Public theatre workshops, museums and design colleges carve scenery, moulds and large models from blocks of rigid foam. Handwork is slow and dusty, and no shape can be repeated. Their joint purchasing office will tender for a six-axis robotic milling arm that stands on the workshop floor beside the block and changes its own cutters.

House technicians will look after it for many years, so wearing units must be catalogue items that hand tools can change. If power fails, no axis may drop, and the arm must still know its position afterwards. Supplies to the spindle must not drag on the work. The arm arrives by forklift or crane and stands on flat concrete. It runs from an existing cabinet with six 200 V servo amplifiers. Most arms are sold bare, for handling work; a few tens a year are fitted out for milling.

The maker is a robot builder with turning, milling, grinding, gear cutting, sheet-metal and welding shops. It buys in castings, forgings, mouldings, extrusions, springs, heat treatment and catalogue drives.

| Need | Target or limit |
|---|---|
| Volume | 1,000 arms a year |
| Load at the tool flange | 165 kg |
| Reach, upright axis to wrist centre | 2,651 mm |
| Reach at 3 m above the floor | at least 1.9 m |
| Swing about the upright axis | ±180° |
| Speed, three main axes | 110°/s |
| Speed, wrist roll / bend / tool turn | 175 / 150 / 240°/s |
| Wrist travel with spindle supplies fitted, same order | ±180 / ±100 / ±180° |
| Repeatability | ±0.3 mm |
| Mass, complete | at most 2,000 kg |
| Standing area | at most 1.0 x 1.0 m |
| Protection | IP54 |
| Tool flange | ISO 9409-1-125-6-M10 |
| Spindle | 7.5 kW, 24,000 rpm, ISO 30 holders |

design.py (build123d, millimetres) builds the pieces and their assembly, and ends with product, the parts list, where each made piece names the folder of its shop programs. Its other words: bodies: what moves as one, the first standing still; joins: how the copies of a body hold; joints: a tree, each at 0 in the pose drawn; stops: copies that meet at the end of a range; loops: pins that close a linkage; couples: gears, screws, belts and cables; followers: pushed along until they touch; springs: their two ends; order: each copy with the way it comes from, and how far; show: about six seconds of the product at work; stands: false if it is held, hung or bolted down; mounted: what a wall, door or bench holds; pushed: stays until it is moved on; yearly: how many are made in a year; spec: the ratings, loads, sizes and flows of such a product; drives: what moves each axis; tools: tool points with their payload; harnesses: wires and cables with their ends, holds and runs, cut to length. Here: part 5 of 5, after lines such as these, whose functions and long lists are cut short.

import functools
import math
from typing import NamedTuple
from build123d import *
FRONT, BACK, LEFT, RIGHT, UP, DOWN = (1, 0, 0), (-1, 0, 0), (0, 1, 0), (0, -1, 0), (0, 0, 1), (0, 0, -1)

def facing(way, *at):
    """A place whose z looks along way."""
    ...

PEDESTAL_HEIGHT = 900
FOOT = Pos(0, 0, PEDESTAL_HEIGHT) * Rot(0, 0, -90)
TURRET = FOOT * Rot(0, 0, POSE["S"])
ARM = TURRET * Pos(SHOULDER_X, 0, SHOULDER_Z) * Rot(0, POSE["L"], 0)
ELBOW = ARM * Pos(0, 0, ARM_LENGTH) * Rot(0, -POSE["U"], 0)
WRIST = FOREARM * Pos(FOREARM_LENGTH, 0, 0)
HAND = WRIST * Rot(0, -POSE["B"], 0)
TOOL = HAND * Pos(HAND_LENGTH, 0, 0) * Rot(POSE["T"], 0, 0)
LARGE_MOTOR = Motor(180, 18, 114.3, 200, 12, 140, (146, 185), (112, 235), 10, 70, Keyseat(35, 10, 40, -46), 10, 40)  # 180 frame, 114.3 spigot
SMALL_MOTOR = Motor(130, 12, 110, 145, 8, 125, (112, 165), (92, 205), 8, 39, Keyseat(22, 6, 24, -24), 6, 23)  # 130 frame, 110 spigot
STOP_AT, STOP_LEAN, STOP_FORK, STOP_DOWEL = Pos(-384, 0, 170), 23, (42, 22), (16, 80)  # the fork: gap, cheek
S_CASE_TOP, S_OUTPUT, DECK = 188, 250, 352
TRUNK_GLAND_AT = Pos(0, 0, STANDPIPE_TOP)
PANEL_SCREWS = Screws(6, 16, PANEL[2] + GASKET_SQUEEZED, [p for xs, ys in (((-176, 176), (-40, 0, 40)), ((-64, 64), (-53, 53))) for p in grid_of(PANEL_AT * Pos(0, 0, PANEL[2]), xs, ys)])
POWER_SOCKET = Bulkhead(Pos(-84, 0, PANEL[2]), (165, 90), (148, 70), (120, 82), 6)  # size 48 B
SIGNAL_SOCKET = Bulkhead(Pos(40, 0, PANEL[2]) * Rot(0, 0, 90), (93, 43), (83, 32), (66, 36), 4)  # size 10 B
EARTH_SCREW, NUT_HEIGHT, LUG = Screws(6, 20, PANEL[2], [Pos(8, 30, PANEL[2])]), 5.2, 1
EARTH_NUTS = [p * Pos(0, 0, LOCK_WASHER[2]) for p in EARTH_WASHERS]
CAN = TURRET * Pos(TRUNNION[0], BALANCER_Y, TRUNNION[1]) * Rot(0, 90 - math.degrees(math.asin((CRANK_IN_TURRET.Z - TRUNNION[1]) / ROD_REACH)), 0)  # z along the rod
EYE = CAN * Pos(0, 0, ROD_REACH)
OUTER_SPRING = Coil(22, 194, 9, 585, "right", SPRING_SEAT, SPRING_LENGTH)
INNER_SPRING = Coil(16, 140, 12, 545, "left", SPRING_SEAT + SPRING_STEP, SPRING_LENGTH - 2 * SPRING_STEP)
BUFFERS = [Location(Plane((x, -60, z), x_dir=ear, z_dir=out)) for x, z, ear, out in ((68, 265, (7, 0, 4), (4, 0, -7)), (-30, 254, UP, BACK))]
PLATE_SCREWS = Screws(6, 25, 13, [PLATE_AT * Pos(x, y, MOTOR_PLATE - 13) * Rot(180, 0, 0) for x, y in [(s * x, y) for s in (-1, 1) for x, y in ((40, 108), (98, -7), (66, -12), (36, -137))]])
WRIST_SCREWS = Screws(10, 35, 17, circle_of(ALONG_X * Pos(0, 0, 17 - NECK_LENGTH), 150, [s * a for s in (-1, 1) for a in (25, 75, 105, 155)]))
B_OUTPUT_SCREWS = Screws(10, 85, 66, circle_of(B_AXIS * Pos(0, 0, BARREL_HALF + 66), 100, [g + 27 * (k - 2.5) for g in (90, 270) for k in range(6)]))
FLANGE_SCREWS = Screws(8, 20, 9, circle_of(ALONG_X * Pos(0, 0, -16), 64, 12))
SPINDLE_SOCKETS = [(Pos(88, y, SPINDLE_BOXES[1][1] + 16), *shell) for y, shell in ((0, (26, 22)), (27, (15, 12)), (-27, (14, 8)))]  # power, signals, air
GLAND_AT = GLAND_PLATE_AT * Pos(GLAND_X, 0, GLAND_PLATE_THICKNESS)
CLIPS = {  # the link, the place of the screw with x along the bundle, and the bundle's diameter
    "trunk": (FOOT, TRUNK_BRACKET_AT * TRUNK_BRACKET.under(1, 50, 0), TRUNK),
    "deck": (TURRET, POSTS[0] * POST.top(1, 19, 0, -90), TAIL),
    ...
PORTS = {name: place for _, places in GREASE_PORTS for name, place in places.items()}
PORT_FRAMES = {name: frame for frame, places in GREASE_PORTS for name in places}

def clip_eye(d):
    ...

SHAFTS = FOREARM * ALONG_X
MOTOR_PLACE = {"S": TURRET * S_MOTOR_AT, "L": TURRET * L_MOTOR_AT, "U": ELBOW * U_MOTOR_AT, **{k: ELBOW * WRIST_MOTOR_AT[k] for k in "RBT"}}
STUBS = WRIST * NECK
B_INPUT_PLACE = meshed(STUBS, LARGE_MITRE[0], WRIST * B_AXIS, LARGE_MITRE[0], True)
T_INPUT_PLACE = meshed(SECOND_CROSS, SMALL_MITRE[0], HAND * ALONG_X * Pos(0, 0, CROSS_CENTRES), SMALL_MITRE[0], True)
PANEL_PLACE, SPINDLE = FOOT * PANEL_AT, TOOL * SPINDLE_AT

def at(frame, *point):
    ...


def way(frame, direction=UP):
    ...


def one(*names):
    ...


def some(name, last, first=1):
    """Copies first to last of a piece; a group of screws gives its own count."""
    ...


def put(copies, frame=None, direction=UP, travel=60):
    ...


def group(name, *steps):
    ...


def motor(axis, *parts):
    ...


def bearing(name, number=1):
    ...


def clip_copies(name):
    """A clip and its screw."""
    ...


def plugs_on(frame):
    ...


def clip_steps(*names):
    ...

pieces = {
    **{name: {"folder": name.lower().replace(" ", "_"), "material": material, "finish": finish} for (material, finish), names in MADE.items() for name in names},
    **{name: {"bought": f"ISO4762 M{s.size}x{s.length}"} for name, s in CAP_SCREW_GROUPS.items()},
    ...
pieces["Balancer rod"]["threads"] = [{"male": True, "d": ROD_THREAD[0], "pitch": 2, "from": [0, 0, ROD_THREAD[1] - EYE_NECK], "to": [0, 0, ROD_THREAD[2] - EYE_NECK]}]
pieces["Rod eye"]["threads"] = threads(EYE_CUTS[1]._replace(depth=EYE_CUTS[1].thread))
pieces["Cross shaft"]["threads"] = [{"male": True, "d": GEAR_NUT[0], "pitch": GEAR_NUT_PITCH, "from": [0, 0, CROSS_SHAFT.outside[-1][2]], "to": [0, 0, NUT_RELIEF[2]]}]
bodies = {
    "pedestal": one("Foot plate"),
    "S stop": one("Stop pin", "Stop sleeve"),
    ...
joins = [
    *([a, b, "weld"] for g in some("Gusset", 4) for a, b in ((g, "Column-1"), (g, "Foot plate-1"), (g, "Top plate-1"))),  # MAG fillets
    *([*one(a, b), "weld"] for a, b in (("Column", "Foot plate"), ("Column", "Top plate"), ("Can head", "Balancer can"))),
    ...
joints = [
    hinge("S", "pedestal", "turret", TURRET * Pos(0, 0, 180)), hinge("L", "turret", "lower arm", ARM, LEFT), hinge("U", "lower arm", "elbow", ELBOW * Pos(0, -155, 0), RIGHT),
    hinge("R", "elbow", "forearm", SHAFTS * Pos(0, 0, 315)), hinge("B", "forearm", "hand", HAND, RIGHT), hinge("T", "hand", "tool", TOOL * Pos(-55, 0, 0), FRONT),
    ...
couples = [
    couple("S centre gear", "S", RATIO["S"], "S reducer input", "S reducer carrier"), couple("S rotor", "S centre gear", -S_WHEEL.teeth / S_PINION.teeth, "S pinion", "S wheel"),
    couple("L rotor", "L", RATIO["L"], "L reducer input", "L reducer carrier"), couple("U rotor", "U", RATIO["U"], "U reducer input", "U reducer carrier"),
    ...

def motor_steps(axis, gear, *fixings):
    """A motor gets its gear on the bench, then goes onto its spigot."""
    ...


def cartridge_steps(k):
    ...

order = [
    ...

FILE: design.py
    group("lower arm", put("Lower arm"), put("Foot stay", ARM, RIGHT, 240),
          *(put(copies, ARM * p, UP, 30) for k, p in enumerate(BUFFERS, 1) for copies in ([f"Buffer-{k}", f"Buffer plate-{k}"], some("Buffer screw", 2 * k, 2 * k - 1)))),
    put("@lower arm", ARM, RIGHT, 80), put(some("L output screw", 12), ARM, RIGHT, 270),
    *motor_steps("L", "L reducer input", "Input screw-1"),
    group("rod", put("Rod eye"), put("Eye bush", CAN, LEFT), put("Balancer rod", CAN, DOWN)),
    group("piston", put("Piston"), {**put("Guide band"), "in_place": "wound"}),
    group("balancer", put("Balancer can"), put("Trunnion ring", CAN, UP, 300), put("Can head", CAN), put("Rod bush", CAN), put("Trunnion bush-1", CAN, RIGHT, 30),
          put("Trunnion bush-2", CAN, LEFT, 30), put("@rod", CAN, UP, 400), put(one("Outer spring", "Inner spring"), CAN, DOWN, 500), put("@piston", CAN, DOWN, 220),
          put("Piston screw", CAN, DOWN, 220), put("Can cap", CAN, DOWN), put(some("Cap screw", 8), CAN, DOWN), put("Breather", CAN, DOWN)),
    group("crank pin", put("Crank pin"), put("Pin cap", ARM, RIGHT), put(some("Pin screw", 2), ARM, RIGHT)),
    put("@balancer", CAN, DOWN, 620), put("Trunnion pin-1", TURRET, RIGHT), put("Trunnion pin-2", TURRET, LEFT),
    put(some("Trunnion screw", 4), TURRET, RIGHT, 30), put(some("Trunnion screw", 8, 5), TURRET, LEFT, 30), put("@crank pin", ARM, RIGHT, 210), put(some("Crank screw", 6), ARM, RIGHT),
    group("B tube", put("B tube"), put("B coupling", SHAFTS, UP, 80), put("Shaft seal", SHAFTS, DOWN, 20)),
    # On the bench a sleeve presses both rings of the tube's bearing home together, and another leads the seal over the tube's keyseat.
    group("R reducer", put(one("R reducer case", "R reducer carrier", "R reducer input")), put("@B tube", ELBOW, FRONT, 240), put(bearing("Tube"), SHAFTS, DOWN, 80),
          put("Tube circlip", SHAFTS, DOWN, 80), put("Tube seal", SHAFTS, DOWN), put("R wheel", ELBOW, BACK, 50),
          {**put("B wheel key"), "path": [way(SHAFTS, (4.5, 0, 0)), way(SHAFTS, (0, 0, -40))]}, put("B wheel", SHAFTS, DOWN, 40)),
    group("elbow", put("Elbow housing"), put(one("U reducer case", "U reducer carrier"), ELBOW, RIGHT, 90), put(some("U case screw", 16), ELBOW, RIGHT),
          put("@R reducer", ELBOW, FRONT, 220), put(some("R case screw", 12), ELBOW, FRONT), put(one("Plate dowel", "Plate diamond pin"), ELBOW, BACK, 30)),
    put("@elbow", ELBOW, LEFT), put(some("U output screw", 12), ARM, RIGHT, 150), *motor_steps("U", "U reducer input", "Input screw-2"),
    put("Roll flange", ELBOW, FRONT, 600), put(some("Roll flange screw", 16), ELBOW, FRONT), put("Forearm", ELBOW, FRONT, 600), put(some("Forearm screw", 16), ELBOW, FRONT, 40),
    group("stubs", put("B stub"), put(bearing("Front"), STUBS, DOWN, 100), put(bearing("Neck"), STUBS, UP, 80), put("Needle bearing", STUBS, DOWN, 20),
          put("Large shim-1", STUBS, DOWN, 40), put("Large key-1", STUBS, FRONT, 30), put("Large mitre-1", STUBS, DOWN, 40), put("Stub seal", STUBS, UP, 30), put("T stub", STUBS, UP, 260),
          put(bearing("Stub"), STUBS), put("Stub circlip", STUBS), put("Small shim-1", STUBS, DOWN, 30), put("Small key-1", STUBS, FRONT, 8), put("Small mitre-1", STUBS, DOWN, 30)),
    group("barrel", put("Wrist barrel"), put("@stubs", STUBS, UP, 220), put("Bearing retainer", STUBS, UP, 110), put(some("Retainer screw", 4), STUBS), put("Neck seal", STUBS, UP, 100),
          put(bearing("Cheek"), WRIST, LEFT, 30), put("Cheek seal", WRIST, LEFT, 30)),
    put("@barrel", WRIST, FRONT, 110),
    *({"put": [f"Wrist screw-{k + 1}"], "path": [way(WRIST, (40, 0, 0)), way(WRIST, (0, p.position.Y, p.position.Z))]} for k, p in enumerate(WRIST_SCREWS.places)),
    group("T shaft", put("T shaft"), put("T coupling", SHAFTS), put("T wheel key", SHAFTS, FRONT, 20), put("T wheel", SHAFTS, DOWN, 40), put(bearing("Tail"), SHAFTS, DOWN, 20)),
    put("@T shaft", SHAFTS, DOWN, 860), put("Motor plate", SHAFTS, DOWN, 14), put(some("Plate screw", PLATE_SCREWS), SHAFTS, DOWN, 40),
    *motor_steps("R", "R pinion", "Pinion washer-1", "R pinion screw"), *motor_steps("B", "B pinion", "Pinion washer-2", "B pinion screw"), *motor_steps("T", "T pinion", "Pinion washer-3", "T pinion screw"),
    put("Wrist yoke", HAND, FRONT, 200),
    group("B reducer", put(one("B reducer case", "B reducer carrier", "B reducer input")), put("Large shim-2", HAND, LEFT, 40),
          {**put("Large key-2"), "path": [way(B_INPUT_PLACE, (4.5, 0, 0)), way(B_INPUT_PLACE, (0, 0, -40))]}, put("Large mitre-2", HAND, LEFT, 40), put("Mitre washer", HAND, LEFT, 40), put("Mitre screw", HAND, LEFT, 40)),
    put("@B reducer", HAND, RIGHT, 120), put(some("B case screw", 12), HAND, RIGHT), put(some("B output screw", B_OUTPUT_SCREWS), HAND, RIGHT, 90),
    put("Drum cover", HAND, RIGHT), put(some("Drum screw", 8), HAND, RIGHT, 30), *cartridge_steps(1), *cartridge_steps(2),
    put("Cheek cover", HAND, LEFT), put(some("Cheek screw", 8), HAND, LEFT, 30),
    group("T reducer", put(one("T reducer case", "T reducer carrier", "T reducer input")), put("Small shim-2", HAND, BACK, 30),
          put("Small key-4", T_INPUT_PLACE, FRONT, 20), put("Small mitre-4", HAND, BACK, 30), put(plugs_on(TOOL), TOOL, FRONT, 20)),
    group("flange", put("Tool flange"), put("Flange dowel", TOOL, FRONT, 30)),
    put("@T reducer", HAND, FRONT, 80), put(some("T case screw", 12), HAND, FRONT), put("@flange", TOOL, FRONT), put(some("Flange screw", FLANGE_SCREWS), TOOL, FRONT, 40),
    group("mount", put("Spindle plate"), put("Centring ring", TOOL, BACK)), put("@mount", TOOL, FRONT), put(some("Mount screw", 6), TOOL, FRONT),
    put(one("Spindle dowel", "Spindle diamond pin"), TOOL, FRONT, 30), put("Nose collar", TOOL, DOWN), put([*some("Collar screw", 3), *some("Shoe screw", 2)], TOOL, DOWN, 30),
    put(one("Spindle body", "Spindle nose", "Spindle cowl", "Spindle terminal box", "Spindle shaft"), TOOL, FRONT, 120),
    put(some("Clamp rail", 2), TOOL, FRONT, 150), put(some("Rail screw", 8), TOOL, FRONT), put("Gland plate", TOOL), put(some("Gland plate screw", 4), TOOL, UP, 30),
    put("Conduit gland", TOOL, UP, 30), put("Gland nut", TOOL, DOWN, 20),
    *(put(f"Grease plug-{k + 1}", frame * PORTS[name], UP, 20) for k, (name, frame) in enumerate(PORT_FRAMES.items()) if frame is not TOOL),
    put("Shoulder bracket", TURRET, RIGHT, 100), put(some("Bracket screw", 2), TURRET, UP, 25),
    put(one("Lower bracket", "Upper bracket"), ARM, RIGHT), put(some("Bracket screw", 6, 3), ARM, RIGHT, 25),
    put("Elbow bracket", ELBOW, RIGHT, 20), put(some("Bracket screw", 10, 7), ELBOW, RIGHT, 25), put("Hose channel", ELBOW, LEFT), put(some("Bracket screw", 14, 11), ELBOW, LEFT, 25),
    # The looms are laid here, and their clips are closed round them. The arm's goes down the standpipe with its bare contacts first, and is drawn out at the connector opening.
    *clip_steps(*list(CLIPS)[1:]),
    group("trunk", put("Trunk bracket"), *clip_steps("trunk")), put("@trunk", FOOT, BACK, 230), put(some("Trunk bracket screw", 2), FOOT, BACK, 160),
    group("panel", put("Connector plate"), put(one("Power socket", "Signal socket"), PANEL_PLACE), put([*some("Power socket screw", 4), *some("Signal socket screw", 4)], PANEL_PLACE),
          put("Earth screw", PANEL_PLACE), *(put(f"Earth {part}-{k}", PANEL_PLACE, DOWN) for k in (1, 2) for part in ("lock washer", "nut"))),
    group("battery", put("Battery cover"), put(some("Standoff", 4), PANEL_PLACE, DOWN),
          put(some("Standoff screw", 4), PANEL_PLACE), put("Battery board", PANEL_PLACE, DOWN), put(some("Board screw", 4), PANEL_PLACE, DOWN)),
    put("Panel gasket", PANEL_PLACE), put("@panel", PANEL_PLACE), put(some("Panel screw", PANEL_SCREWS), PANEL_PLACE),
    put("Cover gasket", PANEL_PLACE), put("@battery", PANEL_PLACE), put(some("Battery cover screw", 4), PANEL_PLACE),
]


# ---------------------------------------------------------------- wiring
# The controller (200 V three-phase, 5 kVA) and the spindle's inverter stand in cabinets of their own. Their two-channel stop
# circuit drops two contactors, which take the power off all six amplifiers, let the brakes close and halt the spindle.
#   200 V, 42 A (105 A peak)    amplifiers S, L, U   power socket, 16 mm2 wires, M40 plugs; 0.83 N m/A
#   200 V, 12 A (36 A peak)     amplifiers R, B, T   power socket, 2.5 mm2 wires, M23 plugs; 0.83 N m/A
#   24 V, 1 A a brake           six brake outputs    power socket, 0.5 mm2 wires, the same plugs
#   5 V, 0.15 A, serial data    six encoder inputs   signal socket, twisted pairs, M17 plugs; each screen has its own contact at both ends, and is earthed in the controller
#   3.6 V, under 1 mA           battery board        its J1, AWG24 wires, the same plugs
#   380 V, 15 A                 spindle inverter     screened cable in the tool conduit, M23 plug
#   24 V, 0.6 A, and 6 bar air  spindle I/O, valve   fan, thermistor and clamp sensors on an M12 plug; tool release by hose
#   earth                       both cabinets        a stud on the connector plate, and a core to each motor and to the spindle
def held(name):
    frame, place, d = CLIPS[name]
    eye = frame * place * clip_eye(d)
    return {"by": clip_copies(name)[0], "at": at(eye), "along": way(eye), "after": "@trunk" if name == "trunk" else clip_copies(name)[1]}


def end(copy, kind, place, **more):
    return {"on": copy, "by": kind, "at": at(place), "out": way(place), "row": way(place, FRONT), **more}


def contacts(copy, socket_place, count, rows, pitch, **rating):
    place, middle = PANEL_PLACE * socket_place * facing(DOWN, 0, 0, -8), (math.ceil(count / rows) - 1) / 2
    pins = {str(k + 1): at(place, (k // rows - middle) * pitch, (k % rows - (rows - 1) / 2) * pitch, 0) for k in range(count)}
    return end(copy, "spring", place, pins=pins, **rating)  # crimp contacts that latch into the insert


def angled(copy, kind, place, leaves):
    row = Vector(way(place)).cross(Vector(leaves)).normalized()
    return end(copy, kind, place, exit=leaves, row=list(row), keyed="by insert coding and lead length")


def via(frame, *points):
    return [at(frame, *p) for p in points]


def run(cover, *steps):
    return {"via": list(steps), "cover": cover}


ENCODER_CORES = [("5V", 1, "brown", 0.15), ("0V", 2, "white", 0.15), ("DATA_P", 3, "green", 0.15), ("DATA_N", 4, "yellow", 0.15), ("SCREEN", 7, "screen", 0)]  # net, pin at the encoder, core, amps
PLUG_EXITS = {"S": (FRONT, UP), "L": (DOWN, RIGHT), "U": (BACK, RIGHT), "R": (LEFT, BACK), "B": (LEFT, BACK), "T": (DOWN, BACK)}  # power, signal
arm_ends = {"power": contacts("Power socket-1", POWER_SOCKET.place, 37, 4, 11, amps=70, mm2=16),
            "signal": contacts("Signal socket-1", SIGNAL_SOCKET.place, 30, 5, 6),
            "earth": {"on": "Earth screw-1", "by": "ring M6", "at": at(PANEL_PLACE * EARTH_NUTS[0], 0, 0, NUT_HEIGHT), "out": way(PANEL_PLACE, RIGHT), "row": way(PANEL_PLACE, DOWN)},
            "battery": {"board": "Battery board-1", "ref": "J1", "fitted_in_place": True}}
arm_wires, arm_cables = [["PE", "power.37", "earth.1", "16 mm2 PTFE flex 600 V green-yellow", 0]], []
for k, axis in enumerate("SLURBT"):
    size, section, amps = (LARGE_MOTOR, 16, 42) if k < 3 else (SMALL_MOTOR, 2.5, 12)
    power_exit, signal_exit = (way(TURRET if k < 2 else ELBOW, d) for d in PLUG_EXITS[axis])
    arm_ends[axis] = angled(*motor(axis, "stator"), f"M{size.plug} 6", MOTOR_PLACE[axis] * size.power(), power_exit)
    arm_ends[f"{axis} encoder"] = angled(*motor(axis, "encoder"), "M17 7", MOTOR_PLACE[axis] * size.signal(), signal_exit)
    cores = [*((phase, f"{section} mm2 PTFE flex 600 V {colour}", amps) for phase, colour in zip("UVW", ("red", "white", "black"))),
             ("PE", f"{section} mm2 PTFE flex 600 V green-yellow", 0), ("BRAKE_24V", "0.5 mm2 flex yellow", 1), ("BRAKE_0V", "0.5 mm2 flex blue", 1)]
    arm_wires += [[f"M{k + 1}_{net}", f"power.{6 * k + pin}", f"{axis}.{pin}", wire, load] for pin, (net, wire, load) in enumerate(cores, 1)]
    arm_wires += [[net, f"battery.{2 * k + pin}", f"{axis} encoder.{4 + pin}", f"AWG24 flex {colour}", 0.001] for pin, net, colour in ((1, f"PG{k + 1}_BAT", "red"), (2, "GND", "black"))]
    arm_cables.append({"kind": "2x2x0.25 screened twisted pair robot cable", "d": 4.7, "from": "signal", "to": f"{axis} encoder", "cores": [
        [f"PG{k + 1}_{net}", str(5 * k + n), str(pin), colour, load] for n, (net, pin, colour, load) in enumerate(ENCODER_CORES, 1)]})

BEHIND_MOTORS, ABOVE_GLAND = ELBOW * Pos(-210, -60, 190), TURRET * TRUNK_GLAND_AT * Pos(0, 0, 70)  # where the loom branches
TOOL_CLIPS = list(CLIPS)[list(CLIPS).index("cradle"):]
arm_harness = {
    "name": "Arm", "after": "Bracket screw-14", "ends": arm_ends, "wires": arm_wires, "cables": arm_cables,
    "holds": {**{name: held(name) for name in CLIPS if name not in TOOL_CLIPS}, "fan": {"at": at(BEHIND_MOTORS), "along": way(ELBOW, LEFT)},
              "neck": {"by": "Trunk gland-1", "at": at(TURRET * TRUNK_GLAND_AT, 0, 0, 29), "along": way(TURRET)}, "fork": {"at": at(ABOVE_GLAND), "along": way(TURRET)}},
    "runs": [
        ["power", 135, "earth"], run("sleeve", "power", 295, "trunk"), run("sleeve", "signal", 280, "trunk"), run("braid", "battery", 340, *via(FOOT, (-310, 90, 70)), "trunk"),
        run("sleeve", "trunk", 672, *via(FOOT, (-100, 0, 48), (-20, 0, 105), (5, 0, 200), (0, 0, DECK)), "neck"),  # one bend in the base; the straight run up the axis takes the twist of S
        run("sleeve", "neck", 41, "fork"),
        run("sleeve", "fork", 565, *via(TURRET, (-5, 30, 690), (20, 130, 705), (135, 195, 630), (150, 202, 550)), "S"), run("sleeve", "fork", 255, *via(TURRET, (0, 30, 670), (12, 100, 670)), "S encoder"),
        run("sleeve", "fork", 540, *via(TURRET, (5, 30, 685), (45, 105, 675), (80, 125, 560), (130, 120, 425)), "branch"),
        run("sleeve", "branch", 240, *via(TURRET, (220, 285, 415)), "L"), run("sleeve", "branch", 380, *via(TURRET, (220, 260, 420), (340, 220, 490)), "L encoder"),
        run("braid", "fork", 570, *via(TURRET, (-25, 0, 680), (-110, 0, 665), (-115, -5, 540), (-50, -40, 450), (25, -70, 412)), "deck"), run("braid", "deck", 240, "shoulder"),
        run("grey conduit 36", "shoulder", 740, *via(TURRET, (150, -430, 460), (212, -430, 601), (176, -420, 716)), "arm low"),
        run("grey conduit 36", "arm low", 365, "arm high"),
        run("grey conduit 36", "arm high", 1350, *via(ARM, (-40, -430, 980), (-50, -450, 1160), (70, -440, 1230)), "elbow"),  # slack for all of U's travel
        run("grey braid", "elbow", 225, "boom"),
        run("grey braid", "boom", 490, *via(ELBOW, (190, -175, 190), (40, -158, 205)), "tail"), run("braid", "tail", 150, "fan"),
        *(run("sleeve", "fan", length, *via(ELBOW, *points), name) for name, length, points in (
            ("U", 290, [(-210, 60, 80)]), ("U encoder", 355, [(-170, 20, 120)]), ("R", 375, [(-140, 90, 170), (-100, 170, 160)]), ("R encoder", 250, [(-190, 50, 170)]),
            ("B", 460, [(-215, 40, 290), (-130, 70, 400)]), ("B encoder", 335, [(-200, -10, 310)]), ("T", 335, [(-130, 120, 200)]), ("T encoder", 345, [(-190, 90, 250)])))]}
SPINDLE_ENDS = (("motor", "M23 6"), ("sensors", "M12 8"), ("air", "fitting"))
DROP = FOOT * facing(UP, -640, 420, 60 - PEDESTAL_HEIGHT)
tool_harness = {
    "name": "Tool", "after": "Bracket screw-14",
    "ends": {"cabinet": {"by": "open", "at": at(DROP), "out": way(DROP)},  # it goes on in a floor duct
             **{name: end("Spindle terminal box-1", kind, SPINDLE * shell[0], fitted_in_place=True) for (name, kind), shell in zip(SPINDLE_ENDS, SPINDLE_SOCKETS)}},
    "holds": {**{name: held(name) for name in TOOL_CLIPS}, "gland": {"by": "Conduit gland-1", "at": at(TOOL * GLAND_AT, 0, 0, 40), "along": way(TOOL)}},
    "runs": [
        run("conduit 29", "cabinet", 1290, *via(FOOT, (-640, 420, -20), (-540, 330, 130)), "pedestal"),
        run("conduit 29", "pedestal", 2700, *via(FOOT, (-450, 230, -400), (-480, 60, -760), (-480, -220, -790)),  # the hanging loop is the slack for S
            *via(TURRET, (-450, -400, -520), (-430, -440, 0), (-400, -400, 440)), "cradle"),
        run("conduit 29", "cradle", 1005, *via(TURRET, (-48, -450, 521), (83, -490, 496), (190, -490, 550), (170, -480, 677)), "hose low"),
        run("conduit 29", "hose low", 360, "hose high"),
        run("conduit 29", "hose high", 1220, *via(ARM, (-80, -460, 1000), (-60, -490, 1190), (70, -480, 1260)), "hose elbow"),  # likewise
        run("conduit 29", "hose elbow", 260, "hose boom"), run("conduit 29", "hose boom", 362, *via(ELBOW, (250, -175, 260), (240, -140, 360)), "crown"),
        run("conduit 29", "crown", 545, *via(ELBOW, (245, 140, 375), (290, 215, 290), (370, 215, 220), (450, 172, 205)), "channel"), run("conduit 29", "channel", 245, "mouth"),
        run("conduit 29", "mouth", 1950, *via(ELBOW, (850, 190, -20), (1020, 220, 20), (1110, 240, 200), (1160, 230, 500)),
            *via(TOOL, (-70, 170, 490), (50, 90, 610), (180, 20, 560)), "gland"),  # the crown of the loop, with the slack for R and T
        *(["gland", length, name] for (name, _), length in zip(SPINDLE_ENDS, (140, 170, 210)))],
    "cables": [
        {"kind": "4x2.5 screened robot cable", "d": 10.1, "from": "cabinet", "to": "motor", "cores": [
            [f"SPINDLE_{net}", str(pin), str(pin), colour, 15 * (net != "PE")] for pin, (net, colour) in enumerate((("U", "brown"), ("V", "black"), ("W", "grey"), ("PE", "green-yellow")), 1)]},
        {"kind": "8x0.34 screened robot cable", "d": 7.3, "from": "cabinet", "to": "sensors", "cores": [
            [net, str(4 + pin), str(pin), colour, 0.6] for pin, (net, colour) in enumerate(zip(
                ("FAN_24V", "FAN_0V", "PTC_A", "PTC_B", "SENSOR_24V", "SENSOR_0V", "TOOL_CLAMPED", "TOOL_RELEASED"), ("white", "brown", "green", "yellow", "grey", "pink", "blue", "red")), 1)]},
        {"kind": "PU hose 8x6", "d": 8, "from": "cabinet", "to": "air"}]}
harnesses = [arm_harness, tool_harness]

product = {
    "name": "Six-axis robotic milling arm",
    "yearly": 1000,  # arms of this type; pedestal and spindle mount are made in tens
    "pieces": pieces, "bodies": bodies, "joins": joins, "joints": joints, "couples": couples, "order": order, "harnesses": harnesses,
    "loops": [{"between": ["balancer rod", "lower arm"], "at": at(EYE), "axis": way(EYE, LEFT)}],
    "followers": [{"joint": "S stop", "between": one("Stop sleeve", "Turret"), "pushed": True}],
    "stops": [{"joint": "S stop", "at": angle, "between": one("Stop pin", "Base")} for angle in (0, 2 * STOP_LEAN)],
    "springs": [{"copy": copy, "from": ["balancer rod", at(CAN, 0, 0, coil.seat)], "to": ["balancer can", at(CAN, 0, 0, coil.seat + coil.fitted)]}
                for copy, coil in (("Outer spring-1", OUTER_SPRING), ("Inner spring-1", INNER_SPRING))],
    # Rated: the least of the motor's torque through the gearing at 84 %, the reducer's rating and the wrist's allowed moment.
    # At full reach and payload L carries 9250 N m: the balancer takes 4350, the drive 4900. The drive carries most, 5250, at L = 50.
    "drives": [
        {"joint": "S", "by": motor("S", "stator", "rotor"), "rated": 4900, "peak": 12250, "speed": 110, "brake": True},
        {"joint": "L", "by": motor("L", "stator", "rotor"), "rated": 5900, "peak": 14700, "speed": 110, "brake": True},
        {"joint": "U", "by": motor("U", "stator", "rotor"), "rated": 4400, "peak": 11000, "speed": 110, "brake": True},
        {"joint": "R", "by": motor("R", "stator", "rotor"), "rated": 921, "peak": 2300, "speed": 175, "brake": True},
        {"joint": "B", "by": motor("B", "stator", "rotor"), "rated": 921, "peak": 2300, "speed": 150, "brake": True, "with": "R"},
        {"joint": "T", "by": motor("T", "stator", "rotor"), "rated": 490, "peak": 1225, "speed": 240, "brake": True, "with": "B"},  # and with R
        {"joint": "spindle", "by": one("Spindle body", "Spindle shaft"), "rated": 6, "peak": 7.2, "speed": 144000}],
    "tools": [{"on": "Tool flange-1", "at": at(TOOL), "payload_kg": 165}],  # the spindle and its mount are part of it; its taper takes a cutter from the tool changer
    "stands": False, "mounted": ["Foot plate-1"],
    "spec": {"grams": 1_760_000,
             "ip": 54, "mates": [["Tool flange-1", "PCD 125"]]},
    "show": [
        {"move": {"S": -25, "L": 68, "U": 40, "B": 1, "spindle": 720}, "seconds": 1.5},
        {"move": {"S": 20, "L": 76, "U": 42, "B": 7, "spindle": 2160}, "seconds": 1.3},
        {"move": {"S": 25, "L": 80, "U": 36, "R": 45, "B": -35, "T": -60, "spindle": 3240}, "seconds": 1},
        {"move": {"S": -25, "L": 80, "U": 36, "R": -45, "B": -35, "T": 60, "spindle": 4680}, "seconds": 1.4},
        {"move": {"S": 0, "L": 0, "U": 0, "R": 0, "B": 0, "T": 0, "spindle": 5400}, "seconds": 1.5}],
}
